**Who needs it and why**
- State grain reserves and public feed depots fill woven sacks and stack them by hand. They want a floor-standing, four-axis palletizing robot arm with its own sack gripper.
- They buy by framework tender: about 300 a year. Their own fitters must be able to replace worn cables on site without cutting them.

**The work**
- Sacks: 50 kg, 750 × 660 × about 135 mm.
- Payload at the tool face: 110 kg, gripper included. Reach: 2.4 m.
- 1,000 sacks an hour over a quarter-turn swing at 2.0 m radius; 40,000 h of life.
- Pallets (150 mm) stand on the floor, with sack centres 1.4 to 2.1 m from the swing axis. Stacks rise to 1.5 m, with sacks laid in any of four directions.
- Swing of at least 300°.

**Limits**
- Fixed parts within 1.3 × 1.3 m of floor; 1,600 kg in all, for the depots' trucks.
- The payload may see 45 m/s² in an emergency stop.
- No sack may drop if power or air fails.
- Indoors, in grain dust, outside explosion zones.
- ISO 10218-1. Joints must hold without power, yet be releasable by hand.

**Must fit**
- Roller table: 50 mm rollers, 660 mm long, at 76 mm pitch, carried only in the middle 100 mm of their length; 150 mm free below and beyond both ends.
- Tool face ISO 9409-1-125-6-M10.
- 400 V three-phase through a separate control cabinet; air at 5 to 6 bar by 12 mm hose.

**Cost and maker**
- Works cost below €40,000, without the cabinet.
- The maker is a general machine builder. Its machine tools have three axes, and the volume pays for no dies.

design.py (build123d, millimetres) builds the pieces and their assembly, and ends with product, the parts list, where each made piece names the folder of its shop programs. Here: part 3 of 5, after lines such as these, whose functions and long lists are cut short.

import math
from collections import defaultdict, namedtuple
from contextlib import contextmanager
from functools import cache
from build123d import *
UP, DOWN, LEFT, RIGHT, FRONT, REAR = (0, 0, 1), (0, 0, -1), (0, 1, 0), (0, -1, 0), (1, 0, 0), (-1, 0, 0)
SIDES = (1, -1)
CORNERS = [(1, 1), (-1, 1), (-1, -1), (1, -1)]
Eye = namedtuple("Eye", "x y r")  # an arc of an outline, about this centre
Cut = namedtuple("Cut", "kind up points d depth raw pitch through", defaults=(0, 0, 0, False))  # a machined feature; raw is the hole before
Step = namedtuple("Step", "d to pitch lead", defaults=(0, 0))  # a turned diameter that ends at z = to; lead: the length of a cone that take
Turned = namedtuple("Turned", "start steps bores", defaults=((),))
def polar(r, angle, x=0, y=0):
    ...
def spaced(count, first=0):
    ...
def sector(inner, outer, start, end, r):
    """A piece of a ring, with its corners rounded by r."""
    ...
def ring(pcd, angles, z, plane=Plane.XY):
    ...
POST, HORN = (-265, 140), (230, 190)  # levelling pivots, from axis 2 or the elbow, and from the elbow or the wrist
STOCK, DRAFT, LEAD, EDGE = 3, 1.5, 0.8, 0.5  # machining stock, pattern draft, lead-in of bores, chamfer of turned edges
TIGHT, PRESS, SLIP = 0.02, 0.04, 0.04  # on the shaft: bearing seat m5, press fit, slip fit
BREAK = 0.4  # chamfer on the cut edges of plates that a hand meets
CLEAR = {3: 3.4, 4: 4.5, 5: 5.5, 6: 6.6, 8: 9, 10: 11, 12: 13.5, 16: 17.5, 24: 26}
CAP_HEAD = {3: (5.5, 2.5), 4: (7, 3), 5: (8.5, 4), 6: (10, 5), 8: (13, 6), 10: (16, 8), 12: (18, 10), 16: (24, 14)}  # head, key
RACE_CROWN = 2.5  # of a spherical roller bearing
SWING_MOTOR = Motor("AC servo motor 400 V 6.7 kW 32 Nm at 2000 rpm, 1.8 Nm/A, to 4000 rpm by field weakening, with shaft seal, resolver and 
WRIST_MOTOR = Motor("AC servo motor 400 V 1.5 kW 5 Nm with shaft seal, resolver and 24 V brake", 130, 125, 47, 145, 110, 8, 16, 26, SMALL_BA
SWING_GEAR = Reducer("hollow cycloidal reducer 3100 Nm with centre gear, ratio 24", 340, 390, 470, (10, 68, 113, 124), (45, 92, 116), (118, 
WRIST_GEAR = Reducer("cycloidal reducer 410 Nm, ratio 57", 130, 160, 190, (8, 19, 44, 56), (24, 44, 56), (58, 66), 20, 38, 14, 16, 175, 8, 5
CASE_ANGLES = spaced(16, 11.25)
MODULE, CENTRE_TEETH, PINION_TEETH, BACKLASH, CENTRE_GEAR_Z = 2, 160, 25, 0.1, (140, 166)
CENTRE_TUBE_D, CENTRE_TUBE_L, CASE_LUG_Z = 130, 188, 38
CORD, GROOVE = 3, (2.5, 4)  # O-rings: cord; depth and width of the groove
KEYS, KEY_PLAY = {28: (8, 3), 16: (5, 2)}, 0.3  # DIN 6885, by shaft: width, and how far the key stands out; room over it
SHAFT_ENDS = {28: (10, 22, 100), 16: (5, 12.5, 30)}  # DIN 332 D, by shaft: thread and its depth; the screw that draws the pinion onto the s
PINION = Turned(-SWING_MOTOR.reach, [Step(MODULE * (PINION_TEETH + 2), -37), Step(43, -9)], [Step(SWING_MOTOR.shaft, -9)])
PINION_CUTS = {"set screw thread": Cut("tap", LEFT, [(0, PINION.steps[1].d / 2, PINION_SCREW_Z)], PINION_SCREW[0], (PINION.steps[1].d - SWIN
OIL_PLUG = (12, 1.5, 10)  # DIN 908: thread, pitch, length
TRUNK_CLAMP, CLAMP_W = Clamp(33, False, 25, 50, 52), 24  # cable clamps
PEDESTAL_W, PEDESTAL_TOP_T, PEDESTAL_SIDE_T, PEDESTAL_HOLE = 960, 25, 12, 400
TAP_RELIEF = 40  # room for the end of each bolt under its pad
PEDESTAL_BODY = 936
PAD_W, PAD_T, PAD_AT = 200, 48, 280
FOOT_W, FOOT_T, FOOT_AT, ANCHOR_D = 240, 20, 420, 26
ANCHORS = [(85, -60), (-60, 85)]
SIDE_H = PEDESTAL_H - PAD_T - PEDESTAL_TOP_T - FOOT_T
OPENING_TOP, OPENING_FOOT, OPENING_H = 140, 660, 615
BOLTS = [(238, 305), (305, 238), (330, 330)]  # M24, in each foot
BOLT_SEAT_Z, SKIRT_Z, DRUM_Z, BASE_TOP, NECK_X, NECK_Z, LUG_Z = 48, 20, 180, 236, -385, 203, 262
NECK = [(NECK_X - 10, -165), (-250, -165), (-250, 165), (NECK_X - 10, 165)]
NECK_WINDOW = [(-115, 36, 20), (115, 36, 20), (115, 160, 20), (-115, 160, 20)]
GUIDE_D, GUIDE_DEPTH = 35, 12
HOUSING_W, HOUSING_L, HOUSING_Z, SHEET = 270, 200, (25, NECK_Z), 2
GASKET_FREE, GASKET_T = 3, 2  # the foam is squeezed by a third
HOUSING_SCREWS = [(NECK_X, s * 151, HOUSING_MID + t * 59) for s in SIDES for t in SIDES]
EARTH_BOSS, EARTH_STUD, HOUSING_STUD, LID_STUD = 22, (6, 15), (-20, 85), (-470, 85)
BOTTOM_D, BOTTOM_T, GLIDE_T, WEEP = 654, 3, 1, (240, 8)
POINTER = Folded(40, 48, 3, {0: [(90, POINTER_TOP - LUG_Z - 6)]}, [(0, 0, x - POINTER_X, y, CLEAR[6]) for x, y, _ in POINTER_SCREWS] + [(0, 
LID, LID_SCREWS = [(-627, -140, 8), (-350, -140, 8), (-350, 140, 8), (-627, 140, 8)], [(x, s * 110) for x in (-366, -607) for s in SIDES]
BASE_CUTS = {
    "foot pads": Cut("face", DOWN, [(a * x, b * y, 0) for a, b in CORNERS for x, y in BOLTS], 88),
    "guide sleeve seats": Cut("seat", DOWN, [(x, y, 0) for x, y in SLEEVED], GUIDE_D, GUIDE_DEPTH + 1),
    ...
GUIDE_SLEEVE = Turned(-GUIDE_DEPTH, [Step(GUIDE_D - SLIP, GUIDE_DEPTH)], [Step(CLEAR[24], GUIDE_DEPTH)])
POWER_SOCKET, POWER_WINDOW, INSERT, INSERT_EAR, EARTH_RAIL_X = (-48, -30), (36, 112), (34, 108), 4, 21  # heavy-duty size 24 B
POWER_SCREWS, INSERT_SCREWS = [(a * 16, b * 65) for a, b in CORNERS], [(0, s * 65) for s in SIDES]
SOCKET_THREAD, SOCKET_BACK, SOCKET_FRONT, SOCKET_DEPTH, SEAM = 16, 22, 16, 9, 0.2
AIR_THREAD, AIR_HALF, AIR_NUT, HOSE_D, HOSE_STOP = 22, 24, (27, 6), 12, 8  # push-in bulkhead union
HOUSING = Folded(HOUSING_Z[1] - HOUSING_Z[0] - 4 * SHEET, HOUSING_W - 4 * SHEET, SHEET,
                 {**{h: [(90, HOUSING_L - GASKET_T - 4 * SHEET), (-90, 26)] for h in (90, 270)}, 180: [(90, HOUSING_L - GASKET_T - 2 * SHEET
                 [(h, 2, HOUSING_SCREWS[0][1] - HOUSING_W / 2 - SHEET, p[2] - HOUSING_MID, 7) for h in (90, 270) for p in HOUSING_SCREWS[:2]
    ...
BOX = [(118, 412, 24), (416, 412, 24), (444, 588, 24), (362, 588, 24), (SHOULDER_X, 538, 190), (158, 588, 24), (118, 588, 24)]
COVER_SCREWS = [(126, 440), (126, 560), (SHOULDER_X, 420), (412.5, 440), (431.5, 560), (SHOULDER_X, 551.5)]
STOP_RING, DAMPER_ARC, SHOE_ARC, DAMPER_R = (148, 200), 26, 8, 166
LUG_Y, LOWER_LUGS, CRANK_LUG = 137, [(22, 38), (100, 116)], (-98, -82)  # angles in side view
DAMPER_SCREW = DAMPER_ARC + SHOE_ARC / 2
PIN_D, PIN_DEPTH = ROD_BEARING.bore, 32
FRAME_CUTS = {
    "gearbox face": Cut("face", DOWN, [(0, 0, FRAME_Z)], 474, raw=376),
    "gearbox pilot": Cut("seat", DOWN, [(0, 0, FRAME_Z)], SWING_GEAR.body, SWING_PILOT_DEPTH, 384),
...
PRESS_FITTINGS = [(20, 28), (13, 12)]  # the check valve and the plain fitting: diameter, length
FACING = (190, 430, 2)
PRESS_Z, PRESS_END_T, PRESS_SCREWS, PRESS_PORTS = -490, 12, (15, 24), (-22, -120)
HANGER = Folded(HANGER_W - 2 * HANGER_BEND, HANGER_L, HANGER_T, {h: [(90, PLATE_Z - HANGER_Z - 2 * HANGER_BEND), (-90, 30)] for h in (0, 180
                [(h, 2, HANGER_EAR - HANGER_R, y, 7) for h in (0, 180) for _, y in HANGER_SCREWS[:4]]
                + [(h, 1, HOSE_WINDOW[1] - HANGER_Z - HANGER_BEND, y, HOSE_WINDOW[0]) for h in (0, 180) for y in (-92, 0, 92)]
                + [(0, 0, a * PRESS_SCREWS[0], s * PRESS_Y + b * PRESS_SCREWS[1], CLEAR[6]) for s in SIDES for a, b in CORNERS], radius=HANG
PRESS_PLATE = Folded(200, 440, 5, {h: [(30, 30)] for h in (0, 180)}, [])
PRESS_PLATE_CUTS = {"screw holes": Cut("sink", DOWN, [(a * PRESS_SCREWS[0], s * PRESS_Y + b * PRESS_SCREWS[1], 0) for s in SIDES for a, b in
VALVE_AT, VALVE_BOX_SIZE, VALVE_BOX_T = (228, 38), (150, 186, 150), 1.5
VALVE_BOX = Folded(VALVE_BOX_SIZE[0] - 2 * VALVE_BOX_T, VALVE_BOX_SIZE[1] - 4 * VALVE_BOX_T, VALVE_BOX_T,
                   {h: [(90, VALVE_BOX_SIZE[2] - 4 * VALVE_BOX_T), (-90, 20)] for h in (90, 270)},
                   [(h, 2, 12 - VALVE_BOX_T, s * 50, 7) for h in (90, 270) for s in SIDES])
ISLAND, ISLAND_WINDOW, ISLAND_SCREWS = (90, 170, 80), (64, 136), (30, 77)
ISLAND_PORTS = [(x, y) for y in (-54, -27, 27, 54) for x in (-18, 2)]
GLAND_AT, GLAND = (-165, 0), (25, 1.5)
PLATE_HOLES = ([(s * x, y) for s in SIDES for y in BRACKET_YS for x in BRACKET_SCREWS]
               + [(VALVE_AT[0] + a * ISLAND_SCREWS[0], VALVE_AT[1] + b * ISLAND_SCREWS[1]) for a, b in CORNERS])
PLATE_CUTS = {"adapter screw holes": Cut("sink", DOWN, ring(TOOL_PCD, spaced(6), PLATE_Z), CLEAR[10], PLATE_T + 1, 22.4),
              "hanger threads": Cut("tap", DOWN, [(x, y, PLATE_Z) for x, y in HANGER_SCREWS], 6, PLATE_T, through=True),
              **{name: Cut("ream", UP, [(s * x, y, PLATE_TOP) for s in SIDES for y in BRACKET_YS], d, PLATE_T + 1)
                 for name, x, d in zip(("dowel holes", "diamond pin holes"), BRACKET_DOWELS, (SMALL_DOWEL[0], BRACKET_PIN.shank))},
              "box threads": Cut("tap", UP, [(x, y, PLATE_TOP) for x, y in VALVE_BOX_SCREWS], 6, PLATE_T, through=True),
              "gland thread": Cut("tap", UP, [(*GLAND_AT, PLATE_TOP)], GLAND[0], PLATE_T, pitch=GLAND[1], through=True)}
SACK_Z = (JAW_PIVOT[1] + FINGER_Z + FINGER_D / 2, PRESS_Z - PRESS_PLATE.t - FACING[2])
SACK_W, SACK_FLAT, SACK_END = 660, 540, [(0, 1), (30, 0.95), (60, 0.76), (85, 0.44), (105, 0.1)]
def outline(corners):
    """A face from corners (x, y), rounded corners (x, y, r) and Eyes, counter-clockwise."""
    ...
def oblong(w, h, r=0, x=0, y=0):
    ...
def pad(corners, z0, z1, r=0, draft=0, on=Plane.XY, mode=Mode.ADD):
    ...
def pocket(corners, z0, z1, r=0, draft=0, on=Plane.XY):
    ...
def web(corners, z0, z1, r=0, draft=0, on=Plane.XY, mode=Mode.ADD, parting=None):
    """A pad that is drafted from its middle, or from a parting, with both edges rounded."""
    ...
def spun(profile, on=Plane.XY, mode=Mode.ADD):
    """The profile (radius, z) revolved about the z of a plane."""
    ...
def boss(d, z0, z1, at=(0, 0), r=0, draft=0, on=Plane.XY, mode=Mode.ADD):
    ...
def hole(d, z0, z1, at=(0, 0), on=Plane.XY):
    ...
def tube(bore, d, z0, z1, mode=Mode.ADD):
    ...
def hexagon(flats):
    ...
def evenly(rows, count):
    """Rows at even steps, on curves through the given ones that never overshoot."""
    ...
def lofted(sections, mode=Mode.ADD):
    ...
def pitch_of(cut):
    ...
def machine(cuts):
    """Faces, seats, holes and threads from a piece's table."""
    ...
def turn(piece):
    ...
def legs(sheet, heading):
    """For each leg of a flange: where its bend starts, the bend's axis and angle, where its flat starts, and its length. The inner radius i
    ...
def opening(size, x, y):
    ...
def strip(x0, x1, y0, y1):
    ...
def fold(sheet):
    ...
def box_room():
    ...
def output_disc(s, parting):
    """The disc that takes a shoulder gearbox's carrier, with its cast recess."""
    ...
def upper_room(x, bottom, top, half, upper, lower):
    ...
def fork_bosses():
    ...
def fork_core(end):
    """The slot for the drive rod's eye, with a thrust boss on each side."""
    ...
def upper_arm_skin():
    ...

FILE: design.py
@cache
def upper_arm_core():
    with BuildPart() as part:
        lofted(upper_room(*row) for row in list(evenly(UPPER_ROWS, 26))[3:-1])
        for x, y in UPPER_CLAMPS:
            pocket(oblong(38, 70, 10, x, y), -80, UPPER_PAD, 3, 3)
        hole(2 * HUB_R - 20, -HUB_OUT, HUB_OUT)
        web(HUB_BRIDGE, -HUB_OUT, HUB_OUT, 0, -DRAFT, mode=Mode.SUBTRACT)
        web(HUB_GAP, -HUB_IN, HUB_IN, 26, DRAFT)
        pad([(x, -s * z, r) for s in SIDES for x, z, r in TIP_GAP[::s]], -100, 90, on=Plane.XZ)
        pad(TOP_WINDOW, -140, -56, on=Plane.XZ)
        for window in UPPER_WINDOWS:
            for s in SIDES:
                pad(window, s * 20, s * 110, 0, DRAFT)
    return part.part


def make_upper_arm():
    with BuildPart() as part:
        add(upper_arm_skin())
        add([upper_arm_core(), fork_core(TAIL_SLOT)], mode=Mode.SUBTRACT)
        machine(UPPER_CUTS)
    return part.part


@cache
def crank_skin():
    lug = Plane.XY.rotated((0, 0, sum(CRANK_LUG) / 2))
    with BuildPart() as part:
        pad(CRANK_SIDE, CRANK_OUT, -60, 0, DRAFT)
        pad(CRANK_PLAN, -100, 200, on=Plane.XZ, mode=Mode.INTERSECT)
        fillet([e for e in part.edges() if e.center().X < -110 and e.center().Z < ROD_FORK_OUT - 1 and abs((e % 0.5).Z) < 0.9 and e not in part.edges().filter_by(Axis.Y)], 6)
        output_disc(1, CRANK_OUT)
        boss(86, DISC_Y[0] + 1, CRANK_HUB - STOCK, draft=10)
        pad(oblong(86, 76, 14, 161), CRANK_OUT, DISC_Y[0] + 2, 4, DRAFT, lug)
        pad(oblong(12, 26, 0, DISC_R + 1), CRANK_OUT, DISC_Y[1] - 1, 0, DRAFT, lug)
        pad(sector(*STOP_RING, *CRANK_LUG, 5), CRANK_OUT, LUG_Y, 3, DRAFT)
        fork_bosses()
    return part.part


def crank_core():
    with BuildPart() as part:
        web(CRANK_HOLLOW, 10, CRANK_OUT + 35, 10, 2, parting=CRANK_OUT)
        pad(CRANK_PLAN, -100, 200, on=Plane(Pos(0, 0, CRANK_FLOOR) * Plane.XZ.location), mode=Mode.INTERSECT)
    return part.part


def make_crank():
    with BuildPart() as part:
        add(crank_skin())
        add([fork_core(CRANK_SLOT), crank_core()], mode=Mode.SUBTRACT)
        machine(CRANK_CUTS)
    return part.part


def cast_hole(d, z0, mid, z1, at=(0, 0), on=Plane.XY):
    """A hole that widens both ways from a parting at mid."""
    low, high = ((abs(z - mid)) * math.tan(math.radians(2)) for z in (z0, z1))
    spun([(0, z0), (d / 2 + low, z0), (d / 2, mid), (d / 2 + high, z1), (0, z1)], Plane(on.location * Pos(*at)), Mode.SUBTRACT)


def cast_eye(d, bore, z0, mid, z1, at):
    """An eye with draft outside and inside, from a parting at mid."""
    low, high = ((abs(z - mid)) * math.tan(math.radians(2)) for z in (z0, z1))
    spun([(0, z0), (d / 2 - low, z0, 2), (d / 2, mid), (d / 2 - high, z1, 2), (0, z1)], Plane((*at, 0)))
    if bore:
        cast_hole(bore, z0, mid, z1, at)


def rod_casting(rod):
    with BuildPart() as part:
        web(rod.shank, -rod.thick / 2, rod.thick / 2, 3, 2)
        for s in SIDES:
            pocket(rod.flute, s * (rod.thick / 2 + 1), s * rod.web / 2, 3, 12)
        for x in (0, rod.length):
            cast_eye(2 * rod.eye, rod_cuts(rod)["bearing seats"].raw, -rod.width / 2 - STOCK, 0, rod.width / 2 + STOCK, (x, 0))
    return part.part


def make_rod(rod):
    with BuildPart() as part:
        add(rod_casting(rod))
        machine(rod_cuts(rod))
    return part.part


@cache
def link_casting():
    mid = sum(LINK_Z) / 2
    with BuildPart() as part:
        web(LINK_SIDE, mid - LINK_T / 2, mid + LINK_T / 2, 4, 2)
        for s in SIDES:
            pocket(LINK_WINDOW, mid + s * (LINK_T / 2 + 1), mid, 0, 8)
            for flute in LINK_FLUTES:
                pocket(flute, mid + s * (LINK_T / 2 + 1), mid + s * LINK_WEB / 2, 3, 12)
        cast_eye(2 * LINK_HUB_R, 53, LINK_HUB_Z[0] - STOCK, mid, LINK_HUB_Z[1] + STOCK, (0, 0))
        cast_eye(2 * LINK_EYE_R, 0, LINK_Z[0], mid, LINK_Z[1] + STOCK, POST)
        cast_eye(2 * LINK_EYE_R, 0, LINK_Z[0] - STOCK, mid, LINK_Z[1], HORN)
    return part.part


def make_link():
    with BuildPart() as part:
        add(link_casting())
        machine(LINK_CUTS)
    return part.part


@cache
def wrist_casting():
    side = Plane.XZ
    with BuildPart() as part:
        web(HORN_SIDE, *HORN_PLATE_Y, 6, DRAFT, side)
        pocket(HORN_POCKET, HORN_PLATE_Y[1] + 1, HORN_PLATE_Y[1] - HORN_POCKET_DEPTH, 4, 15, side)
        web(STRUT_SIDE, -STRUT_Y[1], -STRUT_Y[0], 7, DRAFT, side)
        pocket(STRUT_POCKET, -STRUT_Y[1] - 1, -STRUT_Y[1] + 5, 2, 15, side)
        web(WRIST_DECK, *WRIST_DECK_Z, 5, DRAFT)
        boss(MOTOR_4_PAD + 1, WRIST_DECK_Z[1] - 1, MOTOR_4_Z + STOCK, draft=5, on=AXIS_4)
        boss(WRIST_RING_D + 1, WRIST_DECK_Z[0] + 6, WRIST_RING_Z - STOCK, draft=DRAFT, on=AXIS_4)
        boss(FILLER_RIB[0], sum(WRIST_DECK_Z) / 2, WRIST_RING_Z + 1, (FILLER_RIB[1], 0), 2, DRAFT, AXIS_4)
        for at in HORN_HOLES:
            boss(28, HORN_PLATE_Y[0] + 1, HORN_BOSS_Y, at, 1, 15, side)
        boss(HORN_BOSS, HORN_PLATE_Y[1] - 8, HORN_Y + STOCK, HORN, draft=3, on=side)
        for s, joint in WRIST_JOINTS.items():
            inner, outer = s * WRIST_EAR[0], s * (WRIST_EAR[1] + STOCK)
            spun([(0, inner), (WRIST_EAR_R - 1, inner, 5), (WRIST_EAR_R, joint), (WRIST_EAR_R - 1, outer, 10), (0, outer)], side)
            cast_hole(36, inner, joint, outer, on=side)
        boss(WRIST_GEAR.body - 2 * STOCK, WRIST_RING_Z - STOCK, WRIST_DECK_Z[0] + 2, draft=DRAFT, on=AXIS_4, mode=Mode.SUBTRACT)
        boss(WRIST_MOTOR.pilot - 2 * STOCK, WRIST_DECK_Z[0], MOTOR_4_Z + STOCK, draft=DRAFT, on=AXIS_4, mode=Mode.SUBTRACT)
    return part.part


def make_wrist_housing():
    with BuildPart() as part:
        add(wrist_casting())
        machine(WRIST_CUTS)
    return part.part


# ================================================================ Turned, cut and folded pieces
def make_left_elbow_shaft():
    end = LEFT_ELBOW_SHAFT.steps[-1].to
    with BuildPart() as part:
        turn(LEFT_ELBOW_SHAFT)
        for s in SIDES:
            pocket(oblong(60, 20, y=s * (SHAFT_FLATS[0] / 2 + 10)), end - SHAFT_FLATS[1], end)
    return part.part


def socket_cuts(piece, key):
    return {"key socket": Cut("drill", UP, [(0, 0, piece.steps[-1].to)], key[0] - 0.5, key[1] + 4)}


def make_socket_shaft(piece, key):
    end = piece.steps[-1].to
    with BuildPart() as part:
        turn(piece)
        machine(socket_cuts(piece, key))
        pocket(hexagon(key[0]), end - key[1], end)
    return part.part


def blank(corners, holes=(), windows=()):
    """A flat outline, or a disc of that diameter, less holes (x, y, size) and windows."""
    with BuildSketch() as sketch:
        add(outline(corners) if isinstance(corners, list) else opening(corners, 0, 0))
        for cutout in [*(opening(size, x, y) for x, y, size in holes), *windows]:
            add(cutout, mode=Mode.SUBTRACT)
    return sketch.face()


def plate(face, z0, z1):
    extrude(Pos(0, 0, z0) * face, z1 - z0, dir=UP)


def break_edges(part, line):
    """Both faces of a plate are chamfered along a line of its flat."""
    chamfer([edge for edge in part.edges().filter_by(Plane.XY) if line.distance_to(tuple(edge @ 0.5)[:2]) < 0.01], BREAK)


def pedestal_top_blank():
    return blank(oblong(PEDESTAL_W, PEDESTAL_W, 12), [(0, 0, PEDESTAL_HOLE), *((a * x, b * y, TAP_RELIEF) for a, b in CORNERS for x, y in BOLTS)])


def pedestal_side_blank():
    left, right = -PEDESTAL_BODY / 2, PEDESTAL_BODY / 2 - PEDESTAL_SIDE_T
    return blank([(left, 0), (-OPENING_FOOT / 2, 0), (-OPENING_TOP / 2, OPENING_H, 15), (OPENING_TOP / 2, OPENING_H, 15), (OPENING_FOOT / 2, 0), (right, 0), (right, SIDE_H), (left, SIDE_H)])


def pedestal_side_rim():
    """The outline without the two edges that are welded to the top and to the next side."""
    edges = pedestal_side_blank().edges()
    return Wire(edges - [edges.sort_by(axis)[-1] for axis in (Axis.X, Axis.Y)])


def pedestal_foot_blank():
    return blank(oblong(FOOT_W, FOOT_W, 15), [(x, y, ANCHOR_D) for x, y in ANCHORS])


PAD_CUTS = {"top": Cut("face", UP, [(0, 0, 0)], 1.42 * PAD_W),
            "guide sleeve seat": Cut("seat", UP, [(BOLTS[0][0] - PAD_AT, BOLTS[0][1] - PAD_AT, 0)], GUIDE_D, GUIDE_DEPTH),
            "bolt threads": Cut("tap", UP, [(x - PAD_AT, y - PAD_AT, 0) for x, y in BOLTS], 24, PAD_T, through=True)}

def bottom_plate_blank():
    fixings, weeps = BASE_CUTS["bottom threads"].points + COIL_HUB_CUTS["threads"].points, [(0, 0, 0), *ring(WEEP[0], spaced(4, 45), 0)]
    return blank(BOTTOM_D, [(x, y, 7) for x, y, _ in fixings] + [(x, y, WEEP[1]) for x, y, _ in weeps])


def lid_blank():
    return blank(LID, [(x, y, 7) for x, y in LID_SCREWS] + [(*LID_STUD, EARTH_STUD[0])])


def lid_gasket_blank():
    return blank(LID, [(x, y, 7) for x, y in LID_SCREWS], [outline(oblong(HOUSING_L - 24, HOUSING_W - 24, 8, NECK_X - HOUSING_L / 2))])


def neck_gasket_blank():
    half, inner, sill = NECK[2][1] - 2, HOUSING_W / 2 - 10, NECK_WINDOW[0][1]
    return blank([(-half, SKIRT_Z), (half, SKIRT_Z), (half, NECK_Z), (inner, NECK_Z), (inner, sill, 8), (-inner, sill, 8), (-inner, NECK_Z), (-half, NECK_Z)], [(y, z, 7) for _, y, z in HOUSING_SCREWS])


def board_holes(at):
    return [(at[0] + a * BOARD_HOLES[0] / 2, at[1] + b * BOARD_HOLES[1] / 2) for a, b in CORNERS]


def gasket_blank():
    return blank(BOX, [(x, y, 7) for x, y in COVER_SCREWS], [box_room()])


def slot(w, h, x=0, y=0):
    return [Eye(x + s * (w - h) / 2, y, h / 2) for s in SIDES]


def cover_blank():
    holes = [(x, y, CLEAR[6]) for x, y in COVER_SCREWS] + [(RELEASE_AT[0] + x, RELEASE_AT[1] + y, 10) for x, y in BUTTONS]
    holes += [(RELEASE_AT[0] + x, RELEASE_AT[1] + y, CLEAR[4]) for x, y, _ in GUARD_CUTS["threads"].points]
    return blank(BOX, holes + [(x, y, 4.2) for at in (MEASURING_AT, RELEASE_AT) for x, y in board_holes(at)], [outline(slot(*GROMMET, *GROMMET_AT))])


def guard_blank():
    return blank(GUARD, [(x, y, GUARD_WELL) for x, y in BUTTONS])


def valve_box_side_blank():
    half, height = VALVE_BOX_SIZE[1] / 2, VALVE_BOX_SIZE[2]
    return blank([(-half, 0), (half, 0), (half, height, 2 * VALVE_BOX_T), (-half, height, 2 * VALVE_BOX_T)])


def gripper_plate_blank():
    return blank(oblong(*PLATE, 4), [(0, 0, PLATE_PILOT), (*VALVE_AT, ISLAND_WINDOW)])


GRIPPER_PLATE_CUTS = {**PLATE_CUTS, "screw holes": Cut("drill", UP, [(x, y, PLATE_TOP) for x, y in PLATE_HOLES], CLEAR[6], PLATE_T + 1)}


def make_board():
    with BuildPart() as part:
        plate(blank(oblong(*BOARD), [(x, y, 3.2) for x, y in board_holes((0, 0))]), 0, BOARD_T)
    return part.part


def make_finger():
    with BuildPart() as part:
        with BuildLine(Plane.XZ) as path:
            FilletPolyline((FINGER_X, ARM_FOOT), (FINGER_X, FINGER_Z), (FINGER_TIP, FINGER_Z), radius=FINGER_BEND)
        with BuildSketch(Plane((FINGER_X, 0, ARM_FOOT))):
            Circle(FINGER_D / 2)
        sweep(path=path.wire())
        chamfer([e for f in part.faces().filter_by(GeomType.PLANE) for e in f.edges()], 2)
    return part.part


def make_pedestal_foot():
    with BuildPart() as part:
        plate(pedestal_foot_blank(), 0, FOOT_T)
    return part.part


def make_pedestal_side():
    with BuildPart() as part:
        plate(pedestal_side_blank(), 0, PEDESTAL_SIDE_T)
        break_edges(part, pedestal_side_rim())
    return part.part


def make_pedestal_top():
    with BuildPart() as part:
        plate(pedestal_top_blank(), 0, PEDESTAL_TOP_T)
        break_edges(part, pedestal_top_blank().outer_wire())
    return part.part


def make_pedestal_pad():
    with BuildPart() as part:
        plate(blank(oblong(PAD_W, PAD_W, 15)), -PAD_T, 0)
        machine(PAD_CUTS)
    return part.part


def make_guide_sleeve():
    with BuildPart() as part:
        turn(GUIDE_SLEEVE)
    return part.part


def make_bottom_plate():
    with BuildPart() as part:
        plate(bottom_plate_blank(), 0, BOTTOM_T)
    return part.part


def make_coil_hub():
    with BuildPart() as part:
        turn(COIL_HUB)
        machine(COIL_HUB_CUTS)
    return part.part


def make_glide_sheet():
    with BuildPart() as part:
        plate(bottom_plate_blank(), 0, GLIDE_T)
    return part.part


LOOP_SEAT = list(legs(LOOP_CARRIER, 180))[-1][3] * Pos(*LOOP_CLAMP, LOOP_T) * Rot(0, 0, 90)
LOOP_CUTS = {"screw holes": Cut("drill", FRONT, [(LOOP_L / 2 + 2 * LOOP_T, LOOP_AT.Y - y, x - LOOP_AT.X) for x, y, _ in FRAME_CUTS["sleeve threads"].points[2:]], CLEAR[5], LOOP_T + 1),
             "clamp holes": Cut("drill", UP, [tuple((LOOP_SEAT * Pos(0, s * TRUNK_CLAMP.pitch / 2)).position) for s in SIDES], CLEAR[6], LOOP_T + 1)}


def make_loop_carrier():
    with BuildPart() as part:
        fold(LOOP_CARRIER)
        machine(LOOP_CUTS)
    return part.part


def make_connector_housing():
    with BuildPart() as part:
        fold(HOUSING)
    return part.part


def make_connector_lid():
    with BuildPart() as part:
        plate(lid_blank(), 0, SHEET)
    return part.part


def make_lid_gasket():
    with BuildPart() as part:
        plate(lid_gasket_blank(), 0, GASKET_FREE)
    return part.part


def make_neck_gasket():
    with BuildPart() as part:
        plate(neck_gasket_blank(), 0, GASKET_FREE)
    return part.part


def wrist_pointer_blank():
    return blank([(0, -31), *SYNC_HALF, *((-x, *rest) for x, *rest in reversed(SYNC_HALF))], [(x, 0, CLEAR[4]) for x in SYNC_SCREWS])


def make_wrist_pointer():
    with BuildPart() as part:
        plate(wrist_pointer_blank(), 0, SYNC_T)
    return part.part


def make_zero_pointer():
    with BuildPart() as part:
        fold(POINTER)
    return part.part


def make_stop_pin():
    with BuildPart() as part:
        turn(STOP_PIN)
        machine(STOP_PIN_CUTS)
    return part.part


def make_cable_sleeve():
    with BuildPart() as part:
        turn(CABLE_SLEEVE)
        machine(CABLE_SLEEVE_CUTS)
    return part.part


def make_box_cover():
    with BuildPart() as part:
        plate(cover_blank(), -COVER_T, 0)
    return part.part


def make_cover_gasket():
    with BuildPart() as part:
        plate(gasket_blank(), 0, GASKET_FREE)
    return part.part


def make_button_guard():
    with BuildPart() as part:
        plate(guard_blank(), -GUARD_T, 0)
        machine(GUARD_CUTS)
    return part.part


def make_measuring_board():
    return make_board()


def make_brake_release_board():
    return make_board()


def make_block_disc():
    with BuildPart() as part:
        turn(BLOCK_DISC)
        machine(BLOCK_CUTS)
    return part.part


def make_ear_seal_ring():
    with BuildPart() as part:
        turn(EAR_RING)
    return part.part


def make_right_elbow_shaft():
    return make_socket_shaft(RIGHT_ELBOW_SHAFT, ELBOW_KEY)


def make_elbow_support_ring():
    with BuildPart() as part:
        turn(ELBOW_RING)
    return part.part


def make_drive_rod():
    return make_rod(DRIVE_ROD)


def make_rod_shaft():
    with BuildPart() as part:
        turn(ROD_SHAFT)
        machine(ROD_SHAFT_CUTS)
    return part.part


def make_thrust_washer():
    with BuildPart() as part:
        turn(THRUST_WASHER)
    return part.part


def make_drive_rod_seal():
    with BuildPart() as part:
        turn(DRIVE_SEAL)
    return part.part


def make_link_support_ring():
    with BuildPart() as part:
        turn(LINK_RING)
    return part.part


def make_link_pin():
    with BuildPart() as part:
        turn(LINK_PIN)
        machine(LINK_PIN_CUTS)
    return part.part


def make_lower_levelling_rod():
    return make_rod(LOWER_ROD)


def make_upper_levelling_rod():
    return make_rod(UPPER_ROD)


def make_sealing_ring():
    with BuildPart() as part:
        turn(SEALING_RING)
    return part.part


def make_locking_washer():
    with BuildPart() as part:
        turn(LOCKING_WASHER)
        machine(LOCKING_WASHER_CUTS)
    return part.part


def make_wrist_shaft():
    return make_socket_shaft(WRIST_SHAFT, WRIST_KEY)


def make_hose_bracket():
    with BuildPart() as part:
        fold(HOSE_BRACKET)
    return part.part


def make_socket_bracket():
    with BuildPart() as part:
        fold(SOCKET_BRACKET)
    return part.part


def make_turning_disc():
    with BuildPart() as part:
        turn(TURNING_DISC)
        machine(DISC_CUTS)
    return part.part


def make_adapter():
    with BuildPart() as part:
        turn(ADAPTER)
        machine(ADAPTER_CUTS)
    return part.part


def make_gripper_plate():
    with BuildPart() as part:
        plate(gripper_plate_blank(), PLATE_Z, PLATE_TOP)
        for line in gripper_plate_blank().wires():
            break_edges(part, line)
        machine(GRIPPER_PLATE_CUTS)
    return part.part


def make_plain_bracket():
    with BuildPart() as part:
        plate(blank(PLAIN_BRACKET), -JAW_T / 2, JAW_T / 2)
        machine(BRACKET_CUTS)
    return part.part


def make_cylinder_bracket():
    with BuildPart() as part:
        plate(blank(CYLINDER_BRACKET), -JAW_T / 2, JAW_T / 2)
        machine(CYLINDER_BRACKET_CUTS)
    return part.part


def make_swing_arm():
    with BuildPart() as part:
        plate(blank(SWING_ARM), -JAW_T / 2, JAW_T / 2)
        machine(SWING_ARM_CUTS)
    return part.part


def make_drive_arm():
    with BuildPart() as part:
        plate(blank(DRIVE_ARM), -JAW_T / 2, JAW_T / 2)
        break_edges(part, outline(DRIVE_ARM).outer_wire())
        machine(DRIVE_ARM_CUTS)
    return part.part


def make_tie_rod():
    with BuildPart() as part:
        plate(blank(TIE_D), -TIE_HALF, TIE_HALF)
        machine(TIE_CUTS)
    return part.part


def make_finger_bar():
    with BuildPart() as part:
        plate(blank(oblong(*BAR[:2], x=BAR_X)), BAR_Z, ARM_FOOT)
        machine(BAR_CUTS)
    return part.part


def make_finger_block():
    with BuildPart() as part:
        plate(blank(oblong(*FINGER_BLOCK[:2], x=BAR_X)), BAR_Z - FINGER_BLOCK[2], BAR_Z)
        machine(FINGER_BLOCK_CUTS)
    return part.part


def make_jaw_pin():
    return make_socket_shaft(JAW_PIN, PIN_KEY)


def make_clevis_pin():
    return make_socket_shaft(CLEVIS_PIN, PIN_KEY)


def make_jaw_spacer():
    with BuildPart() as part:
        turn(JAW_SPACER)
    return part.part


def make_press_hanger():
    with BuildPart() as part:
        fold(HANGER)
    return part.part


def make_press_plate():
    with BuildPart() as part:
        fold(PRESS_PLATE)
        machine(PRESS_PLATE_CUTS)
    return part.part


def facing_blank():
    return blank(oblong(*FACING[:2], 10), [(x, y, 15) for x, y, _ in PRESS_PLATE_CUTS["screw holes"].points])


def make_press_facing():
    with BuildPart() as part:
        plate(facing_blank(), 0, FACING[2])
    return part.part


def make_valve_box():
    with BuildPart() as part:
        fold(VALVE_BOX)
    return part.part


def make_valve_box_side():
    with BuildPart() as part:
        plate(valve_box_side_blank(), 0, VALVE_BOX_T)
    return part.part


# ================================================================ Bought pieces
def make_cap_screw(d, length):
    head, key = CAP_HEAD[d]
    with BuildPart() as part:
        spun([(0, -length), (d / 2 - 0.6, -length), (d / 2, 0.6 - length), (d / 2, 0), (head / 2, 0), (head / 2, 0.9 * d), (head / 2 - 0.1 * d, d), (0, d)])
        pocket(hexagon(key), 0.45 * d, d)
    return part.part


def make_countersunk_screw(d, length):
    with BuildPart() as part:
        spun([(0, -length), (d / 2 - 1, -length), (d / 2, 1 - length), (d / 2, -0.62 * d), (1.12 * d, 0), (0, 0)])
        pocket(hexagon(0.6 * d), -0.44 * d, 0)
    return part.part


def make_hexagon_bolt(d, length):
    with BuildPart() as part:
        pad(hexagon(1.5 * d), 0, 0.625 * d)
        boss(d, 0, -length)
    return part.part


def make_set_screw(d, length):
    with BuildPart() as part:
        boss(d, 0, -length, r=0.6)
        pocket(hexagon(d / 2), -d / 2, 0)
    return part.part


def make_nut(d, flats, height):
    with BuildPart() as part:
        pad(hexagon(flats), 0, height)
        hole(d, 0, height)
    return part.part


def make_nylon_nut(d, flats, height):
    with BuildPart() as part:
        add(make_nut(d, flats, height))
        spun([(d / 2, height), (0.47 * flats, height), (0.4 * flats, height + 0.3 * d), (d / 2, height + 0.3 * d)])
    return part.part


def make_ring(bore, d, height):
    with BuildPart() as part:
        tube(bore, d, 0, height)
    return part.part


def make_dowel(d, length):
    with BuildPart() as part:
        turn(Turned(0, [Step(d, length)]))
    return part.part


def make_diamond_pin(pin):
    """z = 0 is the shoulder. The head is relieved toward +x and -x."""
    land, half = DIAMOND_LAND * pin.d / 2, DIAMOND_WIDTH * pin.d / 2
    with BuildPart() as part:
        boss(pin.d - DIAMOND_PLAY, 0, pin.head, r=2 * EDGE)
        pad([(s * x, s * y) for s in SIDES for x, y in ((half, 0), (land, pin.d / 2), (-land, pin.d / 2))], 0, pin.head, mode=Mode.INTERSECT)
        boss(pin.shank + TIGHT, 0, -pin.shank_l, r=EDGE)
    return part.part


def make_o_ring(bore):
    with BuildPart() as part:
        Torus((bore + CORD) / 2, CORD / 2)
    return part.part


def make_lip_seal(bore, d, width):
    r, rim = bore / 2 - (0.4 if bore > 120 else 0.2), d / 2 + 0.1  # lip and rubber rim are drawn free
    with BuildPart() as part:
        spun([(r + 0.8, 0), (rim, 0), (rim, width), (rim - 2, width), (rim - 2, 2), (r + 2.5, 2), (r + 2, width - 1), (r, width - 1), (r, width - 3)])
    return part.part


def make_lock_nut(bore, d, width):
    with BuildPart() as part:
        spun([(bore / 2, 0), (d / 2 - 4, 0), (d / 2, 2), (d / 2, width), (bore / 2, width)])
        with PolarLocations(d / 2, 4):
            pocket(oblong(5, 6), 0, width)
    return part.part


def make_sealing_cap(d, width):
    with BuildPart() as part:
        boss(d + PRESS, 0, width, r=1)
        hole(d - 5, 0, width - 2)
    return part.part


def make_grease_nipple():
    with BuildPart() as part:
        spun([(0, -NIPPLE_L), (3, -NIPPLE_L), (3, 3), (2.3, 5), (3.25, 8, 1), (2, 10), (0, 10)])
        pad(hexagon(7), 0, 3)
        hole(1.5, -NIPPLE_L, 10)
    return part.part


def make_pin_plug():
    with BuildPart() as part:
        boss(PIN_D + PRESS, 0, -10, r=1.5)
        hole(PIN_D - 4, 0, -8)
        pad(oblong(16, 8, 2), -8, 0, 1)
    return part.part


def make_bearing_ring(bearing, outer):
    """The rollers count with the inner ring; the wide end of a taper is at z = width."""
    race = (bearing.bore + 2 * bearing.d) / 6 + 0.02 * outer
    edge = (bearing.d if outer else bearing.bore) / 2
    crown = [(race + RACE_CROWN, bearing.width / 2, race)] if "spherical" in bearing.name else []
    with BuildPart() as part:
        spun([(edge, 0, 1), (race - bearing.taper, 0), *crown, (race + bearing.taper, bearing.width), (edge, bearing.width, 1)])
    return part.part


def make_oil_plug():
    with BuildPart() as part:
        boss(OIL_PLUG[0], 0, -OIL_PLUG[2])
        boss(18, 0, 4, r=0.8)
        pocket(hexagon(6), -2, 4)
    return part.part


def make_damper(damper):
    """Block and shoe about the shoulder axis; it goes on either way up."""
    screw = Plane(Rot(0, 0, DAMPER_SCREW) * Pos(DAMPER_R, 0) * Rot(0, 0, 90))
    with BuildPart() as part:
        pad(sector(*STOP_RING, 0, DAMPER_ARC + SHOE_ARC, 3), 0, damper.width)
        pocket(slot(13, CLEAR[8]), 0, damper.width, on=screw)
        for z in (0, damper.seat):
            pocket(slot(18, 14), z, z + damper.width - damper.seat, on=screw)
    return part.part


def make_buffer():
    with BuildPart() as part:
        pad(oblong(*BUFFER[:2], 5), 0, BUFFER[2], 3, 5)
        for s in SIDES:
            hole(CLEAR[6], 0, 8, (s * 22, 0))
            hole(12, 8, BUFFER[2], (s * 22, 0))
    return part.part


def make_cable_clamp(clamp):
    """The bundle runs along x. Tapped clamps are screwed from behind their wall."""
    r = clamp.bore / 2
    with BuildPart() as part:
        pad(oblong(CLAMP_W, clamp.pitch + 12, 4), 0, clamp.height, 2)
        spun([(0, -12), (r + 2, -12), (r, -9), (r, 9), (r + 2, 12), (0, 12)], Plane((0, 0, clamp.axis), z_dir=FRONT), Mode.SUBTRACT)
        for s in SIDES:
            hole(6 if clamp.tapped else CLEAR[6], 0, clamp.height, (0, s * clamp.pitch / 2))
    return part.part


def make_feed_through(poles):
    """An M12 socket at each end. poles: the contacts in rings, (radius, count)."""
    with BuildPart() as part:
        boss(SOCKET_THREAD, -SOCKET_FRONT, SOCKET_BACK)
        pad(hexagon(22), 0, -5)
        for mouth, way in ((-SOCKET_FRONT, 1), (SOCKET_BACK, -1)):
            floor = mouth + way * SOCKET_DEPTH
            hole(12, mouth, floor)
            boss(8.2, floor, mouth + way)  # insert of IEC 61076-2-101
            for at in [polar(r, a) for r, count in poles for a in spaced(count)]:
                hole(1, mouth, floor, at)
    return part.part


def make_air_coupling():
    with BuildPart() as part:
        boss(AIR_THREAD, 3 - AIR_HALF, AIR_HALF - 3)
        boss(19, -AIR_HALF, AIR_HALF)  # release rings
        pad(hexagon(AIR_NUT[0]), 0, -AIR_NUT[1])
        hole(8, -AIR_HALF, AIR_HALF)
        for s in SIDES:
            hole(HOSE_D, s * AIR_HALF, s * HOSE_STOP)
    return part.part


def make_earth_stud():
    with BuildPart() as part:
        boss(EARTH_STUD[0] + PRESS, 0, SHEET)  # its head is pressed flush into the sheet
        boss(EARTH_STUD[0], SHEET, EARTH_STUD[1], r=0.6)
    return part.part


def make_standoff():
    with BuildPart() as part:
        boss(4.2 + PRESS, 0, COVER_T)
        boss(4.2, COVER_T, STANDOFF_L)
        hole(3, STANDOFF_L - 7, STANDOFF_L)
    return part.part

def make_power_socket():
    with BuildPart() as part:
        pad(oblong(44, 141, 5), 0, -6)
        pad(oblong(43, 120, 5), -6, -29)
        pocket(oblong(INSERT[0] + 0.4, INSERT[1] + 0.4, 3), -29, 0)
        for at in POWER_SCREWS + INSERT_SCREWS:
            hole(4, -6, 0, at)
    return part.part


def make_power_insert():
    with BuildPart() as part:
        pad(oblong(*INSERT, 3), -24, SOCKET_BACK)
        pad(oblong(12, 140, 3), SHEET, SHEET + INSERT_EAR)
        pad(oblong(10, 90, 1, EARTH_RAIL_X), 10, SOCKET_BACK)
        with GridLocations(0, 19, 1, 5):
            pocket(oblong(28, 13, 1), -24, -12)
        for at in INSERT_SCREWS:
            hole(CLEAR[4], 0, SOCKET_BACK, at)
    return part.part


def make_grommet():
    with BuildPart() as part:
        pad(slot(*GROMMET), -COVER_T, 0)
        pad(slot(GROMMET[0] + 8, GROMMET[1] + 8), -COVER_T, -COVER_T - 4, 2)
        pad(slot(GROMMET[0] + 2, GROMMET[1] + 2), 0, 2)
        hole(GROMMET_BORES["cover"], -COVER_T - 4, 2)
    return part.part


def make_wall_grommet(d, wall, bore):
    r = d / 2
    with BuildPart() as part:
        spun([(bore / 2, -wall - 2), (r - 2, -wall - 2), (r + 0.8, -wall), (r, -wall), (r, 0), (r + 4, 0), (r + 4, 3, 2), (bore / 2, 3)])
    return part.part


def make_release_label():
    with BuildPart() as part:
        plate(blank(oblong(*LABEL[:2], 3)), -LABEL[2], 0)
    return part.part


def make_button_cap():
    with BuildPart() as part:
        spun([(0, -5), (7, -5, 2), (7, -COVER_T), (5, -COVER_T), (5, 0), (5.6, 0), (4, 2), (2, 2), (2, 2.8), (0, 2.8)])
    return part.part


# ---- Servo motors: z = 0 is the flange face, the shaft points to -z, the sockets to -y. Insides
def motor_stations(motor):
    """Where the front shield ends, the rear shield starts and ends, and the brake ends."""
    shield, brake = motor.bearing.width + 3, round(motor.side / 6)
    return shield, motor.length - brake - shield, motor.length - brake, motor.length


def motor_outline(motor):
    half, flat, notch = motor.side / 2, round(0.31 * motor.side), motor.pcd / 2 - motor.screw - 2
    return [(*polar(y, a + 90, *polar(x, a)), r) for a in spaced(4)
            for x, y, r in ((half, flat, 3), (half - 12, flat + 2, 0), (*polar(notch, 45), 6), (flat + 2, half - 12, 0), (flat, half, 3))]


def motor_sockets(motor):
    """The mouths of the sockets for power, resolver and brake."""
    beside = math.copysign(22, motor.length / 2 - motor.socket)
    return [(x, -motor.side / 2 - 12, motor.socket + z) for x, z in ((-motor.plug / 2 - 4, 0), (14, 0), (14, beside))]


def make_motor_housing(motor):
    front, rear, back, _ = motor_stations(motor)
    with BuildPart() as part:
        pad(oblong(motor.side, motor.side, 14), 0, 1.5 * motor.screw)
        pad(motor_outline(motor), 1.5 * motor.screw, motor.length)
        boss(motor.pilot - SLIP, 0, -8, r=0.8)
        for at in [(a * 0.33 * motor.side, b * 0.46 * motor.side) for a, b in CORNERS]:  # the screws of the rear shield
            boss(0.06 * motor.side, motor.length, rear, at, 1)
            pocket(hexagon(0.03 * motor.side), rear, rear + 4, on=Plane((*at, 0)))
        tube(motor.pilot - 2 * GROOVE[0], motor.pilot, -2 - GROOVE[1], -2, Mode.SUBTRACT)
        for (x, y, z), d in zip(motor_sockets(motor), (motor.plug, 15, 10)):
            boss(d, motor.side / 2, -y, (x, z), on=Plane.XZ)
        for z0, z1 in ((front, rear), (back, motor.length)):
            hole(motor.side - 20, z0, z1)
        for z in (0, rear):
            hole(motor.bearing.d, z + 3 * (z == 0), z + 3 * (z == 0) + motor.bearing.width)
        hole(motor.bearing.bore + 1, -8, back)
        hole(motor.seal[1], -8, 0)
        for a in spaced(4, 45):
            hole(CLEAR[motor.screw], 0, 1.5 * motor.screw, polar(motor.pcd / 2, a))
    return part.part


def make_motor_cover(motor):
    with BuildPart() as part:
        pad(motor_outline(motor), motor.length, motor.length + motor.cover)
        spun([(0, motor.length), (0.7 * motor.side, motor.length), (0.7 * motor.side, motor.length + motor.cover - 6), (0.2 * motor.side, motor.length + motor.cover), (0, motor.length + motor.cover)], mode=Mode.INTERSECT)
        if motor is WRIST_MOTOR:
            pad(oblong(40, 70, 6, -motor.side / 2 - 10), motor.length + 1, motor.length + motor.cover - 8, 5)
        for a, b in CORNERS:
            boss(9, motor.length + motor.cover - 6, motor.length + motor.cover - 1, (a * 0.26 * motor.side, b * 0.45 * motor.side), 1)
        hole(motor.side - 20, motor.length, motor.length + motor.cover - 9)
    return part.part


def make_stator(motor):
    front, rear, _, _ = motor_stations(motor)
    with BuildPart() as part:
        tube(motor.side / 2 + 2, motor.side - 20, front + 14, rear - 14)
        with PolarLocations(0.33 * motor.side, 12):
            hole(0.08 * motor.side, front, rear)
        tube(motor.side / 2 + 8, motor.side - 34, front + 3, rear - 3)
    return part.part


def key_outline(motor, play=0):
    width, proud = KEYS[motor.shaft]
    return oblong(2 * (proud + play), width, x=motor.shaft / 2)


def rotor_cuts(motor):
    return {"end thread": Cut("tap", DOWN, [(0, 0, -motor.reach)], *SHAFT_ENDS[motor.shaft][:2])}


def make_rotor(motor):
    front, rear, _, _ = motor_stations(motor)
    with BuildPart() as part:
        boss(motor.shaft, -motor.reach, -9)
        boss(motor.bearing.bore, -9, motor.length)
        boss(motor.side / 2, front + 14, rear - 14)
        boss(16, motor.length, motor.length + 18)
        pad(key_outline(motor), 2 - motor.reach, -12)
        machine(rotor_cuts(motor))
    return part.part


def make_brake(motor):
    _, _, back, end = motor_stations(motor)
    with BuildPart() as part:
        tube(motor.bearing.bore + 0.4, 0.68 * motor.side, back, end)
        tube(0.6 * motor.side, motor.side, end - 9, end - 5, Mode.SUBTRACT)
    return part.part


# ---- Cycloidal reducers: z = 0 is the output face, the input is at +z. Insides, teeth
def race_sizes(gear):
    """Bore, outside and width of the two main bearings."""
    width = round(gear.out / 18)
    return gear.out - width, gear.out + 10, width


def make_reducer_case(gear):
    z0, z1, z2, z3 = gear.case
    _, race, width = race_sizes(gear)
    with BuildPart() as part:
        spun([(gear.out / 2 + 0.05, z0), ((gear.body - SLIP) / 2, z0, 1), ((gear.body - SLIP) / 2, z1), (gear.flange / 2, z1, 1), (gear.flange / 2, z2, 1), ((gear.body - SLIP) / 2, z2),
              ((gear.body - SLIP) / 2, z3, 1), (race / 2, z3), (race / 2, gear.plates[0] - width), (gear.out / 2 + 0.05, gear.plates[0] - width)])
        tube(gear.body - 2 * GROOVE[0], gear.body, z2 + 3, z2 + 3 + GROOVE[1], Mode.SUBTRACT)
        hole(gear.seal[1], z0, z0 + gear.seal[2])
        with Locations(*[Rot(0, 0, a) for a in CASE_ANGLES]):
            if gear is SWING_GEAR:
                pad([(190, -30), (233, -19), (233, 19), (190, 30)], CASE_LUG_Z, z1)
            hole(CLEAR[gear.screw], z0 if gear is SWING_GEAR else z1, z2, (gear.pcd / 2, 0))
        if gear is WRIST_GEAR:
            pocket(strip(-30, 30, SYNC_Y, gear.flange), z1, z2)
            machine(SYNC_CUTS)
    return part.part


def carrier_cuts(gear):
    drain = {"drain thread": Cut("tap", DOWN, [(0, 0, 0)], OIL_PLUG[0], OIL_PLUG[2], pitch=OIL_PLUG[1], through=True)} if gear is WRIST_GEAR else {}
    return {"output threads": Cut("tap", DOWN, ring(gear.out_pcd, gear.out_angles, 0), gear.out_screw, min(round(1.7 * gear.out_screw), gear.plates[0] - 8)), **drain}


def make_carrier(gear):
    a, b, c = gear.plates
    race, _, width = race_sizes(gear)
    with BuildPart() as part:
        spun([(gear.bore / 2, 0), ((gear.out - SLIP) / 2, 0, 1), ((gear.out - SLIP) / 2, a - width), (race / 2 - 0.02, a - width), (race / 2 - 0.02, a), (gear.bore / 2, a)])
        tube(gear.bore, race - 0.04, b, c)
        with PolarLocations(gear.crank_r, 3, 60):
            boss(1.3 * gear.crank_d, a, b)
        with PolarLocations(gear.crank_r, 3):
            hole(gear.crank_d, 0 if gear is SWING_GEAR else 6, c)
        if gear is SWING_GEAR:
            tube(gear.bore, CENTRE_TUBE_D, a, CENTRE_TUBE_L)
            tube(gear.bore, CENTRE_TUBE_D + 12, CENTRE_GEAR_Z[1] + 0.1, CENTRE_GEAR_Z[1] + 4)
        else:
            boss(gear.bore, 0, OIL_PLUG[2])
        machine(carrier_cuts(gear))
    return part.part


def make_cycloid_disc(gear):
    a, b, _ = gear.plates
    with BuildPart() as part:
        boss(race_sizes(gear)[1] - 3.2, a + 0.5, (a + b) / 2 - 0.25, (1.5, 0))
        hole(gear.bore + 18, a, b)
        for d, first in ((1.4 * gear.crank_d, 0), (1.3 * gear.crank_d + 6, 60)):
            with PolarLocations(gear.crank_r, 3, first):
                hole(d, a, b)
    return part.part


def make_crankshaft(gear):
    a, b, _ = gear.plates
    with BuildPart() as part:
        boss(gear.crank_d, 6, gear.gears[0])
        boss(1.4 * gear.crank_d, a, b)
        boss(2 * gear.crank_r - gear.sun - 0.4, *gear.gears)
    return part.part


def involute_gear(teeth):
    """The outline of a 20 degree spur gear with a tooth on +x."""
    pitch, angle = MODULE * teeth / 2, math.radians(20)
    base, root, tip = pitch * math.cos(angle), pitch - 1.25 * MODULE, pitch + MODULE
    roll = lambda r: math.tan(a := math.acos(min(base / r, 1))) - a
    half = lambda r: math.degrees((math.pi * MODULE / 2 - BACKLASH) / (2 * pitch) + roll(pitch) - roll(r))
    edges = []
    for a in spaced(teeth):
        for s in SIDES:
            edges.append(Edge.make_three_point_arc(*[polar(r, a + s * half(r)) for r in (max(base, root), pitch, tip)]))
            if base > root:
                edges.append(Edge.make_line(*[polar(r, a + s * half(r)) for r in (root, base)]))
        edges.append(Edge.make_line(polar(tip, a - half(tip)), polar(tip, a + half(tip))))
        edges.append(Edge.make_line(polar(root, a + half(root)), polar(root, a + 360 / teeth - half(root))))
    return Face(Wire.combine(edges)[0])


def make_swing_pinion():
    with BuildPart() as part:
        turn(PINION)
        extrude(involute_gear(PINION_TEETH), SWING_MOTOR.reach, dir=DOWN, mode=Mode.INTERSECT)
        pocket(key_outline(SWING_MOTOR, KEY_PLAY), PINION.start, 0)
        machine(PINION_CUTS)
    return part.part


def make_centre_gear():
    with BuildPart() as part:
        extrude(Pos(0, 0, CENTRE_GEAR_Z[0]) * involute_gear(CENTRE_TEETH), CENTRE_GEAR_Z[1] - CENTRE_GEAR_Z[0], dir=UP)
        boss(SWING_GEAR.sun, SWING_GEAR.plates[2], CENTRE_GEAR_Z[0])
        hole(CENTRE_TUBE_D + 0.06, 0, CENTRE_TUBE_L)
        tube(180, MODULE * CENTRE_TEETH - 36, CENTRE_GEAR_Z[1] - 12, CENTRE_GEAR_Z[1], Mode.SUBTRACT)
    return part.part


def make_pinion(motor, d, length):
    with BuildPart() as part:
        boss(motor.shaft + 14, -9, -motor.reach - 6)
        boss(d, -motor.reach, -length)
        hole(motor.shaft, -motor.reach, -9)
        pocket(key_outline(motor, KEY_PLAY), -motor.reach, -9)
        hole(CLEAR[SHAFT_ENDS[motor.shaft][0]], -length, -motor.reach)
    return part.part


# ---- Pneumatics
def make_jaw_cylinder():
    """Along x, with its trunnions on the z axis and its ports toward -y."""
    rear, front = JAW_BARREL
    with BuildPart() as part:
        pad(oblong(JAW_SIDE - 4, JAW_SIDE - 4, 10), rear + 28, front - 42, on=Plane.YZ)
        pad(oblong(JAW_SIDE, JAW_SIDE, 6), rear, rear + 28, on=Plane.YZ)
        pad(oblong(JAW_SIDE, BRACKET_GAP - 0.4, 6), front - 42, front, on=Plane.YZ)
        boss(TRUNNION_BUSH[0] - 0.06, -75, 75)
        for x, (d, length) in zip(JAW_PORTS, JAW_FITTINGS):
            boss(d, 0, JAW_SIDE / 2 + length, (x, 0), on=Plane.XZ)
        pad(oblong(26, 8, 2, REED_X), 0, -JAW_SIDE / 2 - 4)
        boss(END_LOCK[0], 0, JAW_SIDE / 2 + END_LOCK[1], (END_LOCK[2], 0), 3, on=Plane.XZ)
        hole(JAW_BORE, front - 42 - 30 - JAW_STROKE, front - 42, on=Plane.YZ)
        hole(JAW_ROD_D, front - 42, front, on=Plane.YZ)
    return part.part


def make_jaw_piston():
    front, heel, half = JAW_BARREL[1], JAW_REACH - CLEVIS_L, CLEVIS_W / 2
    with BuildPart() as part:
        boss(JAW_BORE - 0.1, front - 72, front - 42, on=Plane.YZ)
        boss(JAW_ROD_D - 0.06, front - 42, heel, on=Plane.YZ)
        pad(hexagon(30), heel - 10, heel, on=Plane.YZ)
        pad([(heel, -half), Eye(JAW_REACH, 0, half), (heel, half)], -half, half)
        pocket(oblong(2 * CLEVIS_THROAT, 2 * CLEVIS_W, x=JAW_REACH), -BUSH_L / 2 - 0.3, BUSH_L / 2 + 0.3)
        hole(JAW_PIN_D, -CLEVIS_W, CLEVIS_W, (JAW_REACH, 0))
    return part.part


def press_threads(z, up, depth):
    return {"threads": Cut("tap", up, [(a * PRESS_SCREWS[0], b * PRESS_SCREWS[1], z) for a, b in CORNERS], 6, depth)}


def make_press_cylinder():
    bottom = HANGER_Z - PRESS_BODY[2]
    with BuildPart() as part:
        pad(oblong(*PRESS_BODY[:2], 3), HANGER_Z, bottom)
        for z, (d, length) in zip(PRESS_PORTS, PRESS_FITTINGS):
            boss(d, 0, PRESS_BODY[0] / 2 + length, (0, HANGER_Z + z), on=Plane.YZ)
        hole(PRESS_BORE, bottom + 15, bottom + 35 + PRESS_STROKE)
        hole(16, bottom, bottom + 15)
        for s in SIDES:
            hole(16, bottom, HANGER_Z - 5, (0, s * PRESS_GUIDES))
        machine(press_threads(HANGER_Z, UP, 16))
    return part.part


def make_press_piston():
    bottom = HANGER_Z - PRESS_BODY[2]
    piston = bottom + 15 - PRESS_RANGE[0]
    with BuildPart() as part:
        pad(oblong(PRESS_BODY[0] - 8, PRESS_BODY[1] - 2, 3), PRESS_Z, PRESS_Z + PRESS_END_T)
        boss(PRESS_BORE - 0.1, piston, piston + 20)
        for y, top in ((0, piston), (PRESS_GUIDES, piston + 22), (-PRESS_GUIDES, piston + 22)):
            boss(15.94, PRESS_Z + PRESS_END_T, top, (0, y))
        machine(press_threads(PRESS_Z, DOWN, PRESS_END_T))
    return part.part


ISLAND_MOUTH = -PLATE_T - 2
ISLAND_CUTS = {"threads": Cut("tap", DOWN, [(a * ISLAND_SCREWS[0], b * ISLAND_SCREWS[1], 0) for a, b in CORNERS], 6, 16)}
ISLAND_SUPPLY, ISLAND_SIGNAL, ISLAND_INPUTS = (-12, 0), (14, 0), [(22, s * 45) for s in SIDES]
ISLAND_EXHAUSTS = [(23, s * 23) for s in SIDES]  # they blow down through the plate


def make_valve_island():
    with BuildPart() as part:
        pad(oblong(*ISLAND[:2], 4), 0, 34)
        with GridLocations(0, 36, 1, 4):
            pad(oblong(ISLAND[0] - 6, 32, 2), 34, ISLAND[2], 2)
        boss(24, ISLAND[2], ISLAND[2] + 35, (0, 18), 3)  # the regulator's locking knob
        for at, d in [*((p, 14) for p in ISLAND_PORTS), (ISLAND_SUPPLY, 20), (ISLAND_SIGNAL, 15), *((p, 10) for p in ISLAND_INPUTS + ISLAND_EXHAUSTS)]:
            boss(d, 0, ISLAND_MOUTH, at)
        machine(ISLAND_CUTS)
    return part.part


def make_gland():
    with BuildPart() as part:
        boss(GLAND[0], -PLATE_T, 0)
        pad(hexagon(30), 0, 6)
        boss(30, 6, 26, r=5)
        hole(18, -PLATE_T, 26)
    return part.part


def make_sack():
    mid, height = sum(SACK_Z) / 2, SACK_Z[1] - SACK_Z[0]
    section = lambda y, f: Plane.XZ.offset(-y) * outline(oblong(SACK_W - 30 * (1 - f), height * f, 0.48 * height * f, y=mid))
    with BuildPart() as part:
        extrude(section(0, 1), SACK_FLAT / 2, both=True)
        for s in SIDES:
            lofted(section(s * (SACK_FLAT / 2 + y), f) for y, f in SACK_END)
    return part.part


# ================================================================ List of pieces
WHITE, DARK, GREY = "#e9e9e6 paint", "#3a3e46 paint", "#c9cbd0 paint"
IRON, MILD, SHEET_STEEL, C45, ALLOY, STAINLESS, ALUMINIUM, ACETAL = ("ductile iron", "mild steel S235", "steel DC01", "steel C45", "alloy steel 42CrMo4",
                                                                     "stainless steel 304", "aluminium 6061-T6", "acetal (POM)")
# The iron is EN-GJS-500-7, the 42CrMo4 comes quenched and tempered, and the stainless bar comes cold drawn; the shop lists them by their plain names
pieces = {}


def thread(d, pitch, start, end, male=False):
    return {"male": male, "d": d, "pitch": pitch, "from": list(start), "to": list(end)}


def threads_of(*tables):
    """The threads in tables of cuts and of turned steps."""
    found = []
    for table in tables:
        if isinstance(table, Turned):
            found += [thread(s.d, s.pitch, (0, 0, z), (0, 0, s.to), True) for z, s in zip([table.start, *(s.to for s in table.steps)], table.steps) if s.pitch]
        else:
            found += [thread(c.d, pitch_of(c), p, Vector(p) - Vector(c.up) * c.depth) for c in table.values() if c.kind == "tap" for p in c.points]
    return found


def made(name, material, finish, *tables):
    pieces[name] = {"folder": name.lower().replace(" ", "_"), "material": material, "finish": finish, "threads": threads_of(*tables)}


def bought(name, what, grams, finish="steel", material="steel", threads=(), **words):
    pieces[name] = {"bought": what, "grams": round(grams, 1), "finish": finish, "material": material, "threads": list(threads), **words}


def standard(name, what):
    pieces[name] = {"bought": what}
    return name


made("Pedestal foot", MILD, DARK)
made("Pedestal side", MILD, DARK)
made("Pedestal top", MILD, DARK)
made("Pedestal pad", MILD, DARK, PAD_CUTS)
made("Guide sleeve", C45, "blackened steel")
made("Base", IRON, WHITE, BASE_CUTS)
made("Bottom plate", SHEET_STEEL, "zinc steel")
made("Glide sheet", ACETAL, "white plastic")
made("Coil hub", ACETAL, "white plastic", COIL_HUB_CUTS)
made("Loop carrier", MILD, "zinc steel")
made("Connector housing", SHEET_STEEL, "zinc steel")
made("Connector lid", SHEET_STEEL, "zinc steel")
made("Lid gasket", "foam", "black rubber")
made("Neck gasket", "foam", "black rubber")
made("Zero pointer", SHEET_STEEL, WHITE)
made("Frame", IRON, WHITE, FRAME_CUTS)
made("Stop pin", ALLOY, WHITE, STOP_PIN_CUTS)
made("Cable sleeve", ACETAL, "black plastic")
made("Swing pinion", "case-hardening steel 16MnCr5", "steel", PINION_CUTS)
made("Box cover", SHEET_STEEL, WHITE)
made("Cover gasket", "foam", "black rubber")  # closed-cell chloroprene
made("Button guard", ALUMINIUM, WHITE, GUARD_CUTS)
made("Measuring board", "FR4", "green plastic")
made("Brake release board", "FR4", "green plastic")
made("Motor flange", IRON, WHITE, FLANGE_CUTS)
made("Crank", IRON, WHITE, CRANK_CUTS)
made("Lower arm", IRON, WHITE, LOWER_CUTS)
made("Block disc", C45, WHITE, BLOCK_CUTS)
made("Ear seal ring", C45, "steel")
made("Upper arm", IRON, WHITE, UPPER_CUTS)
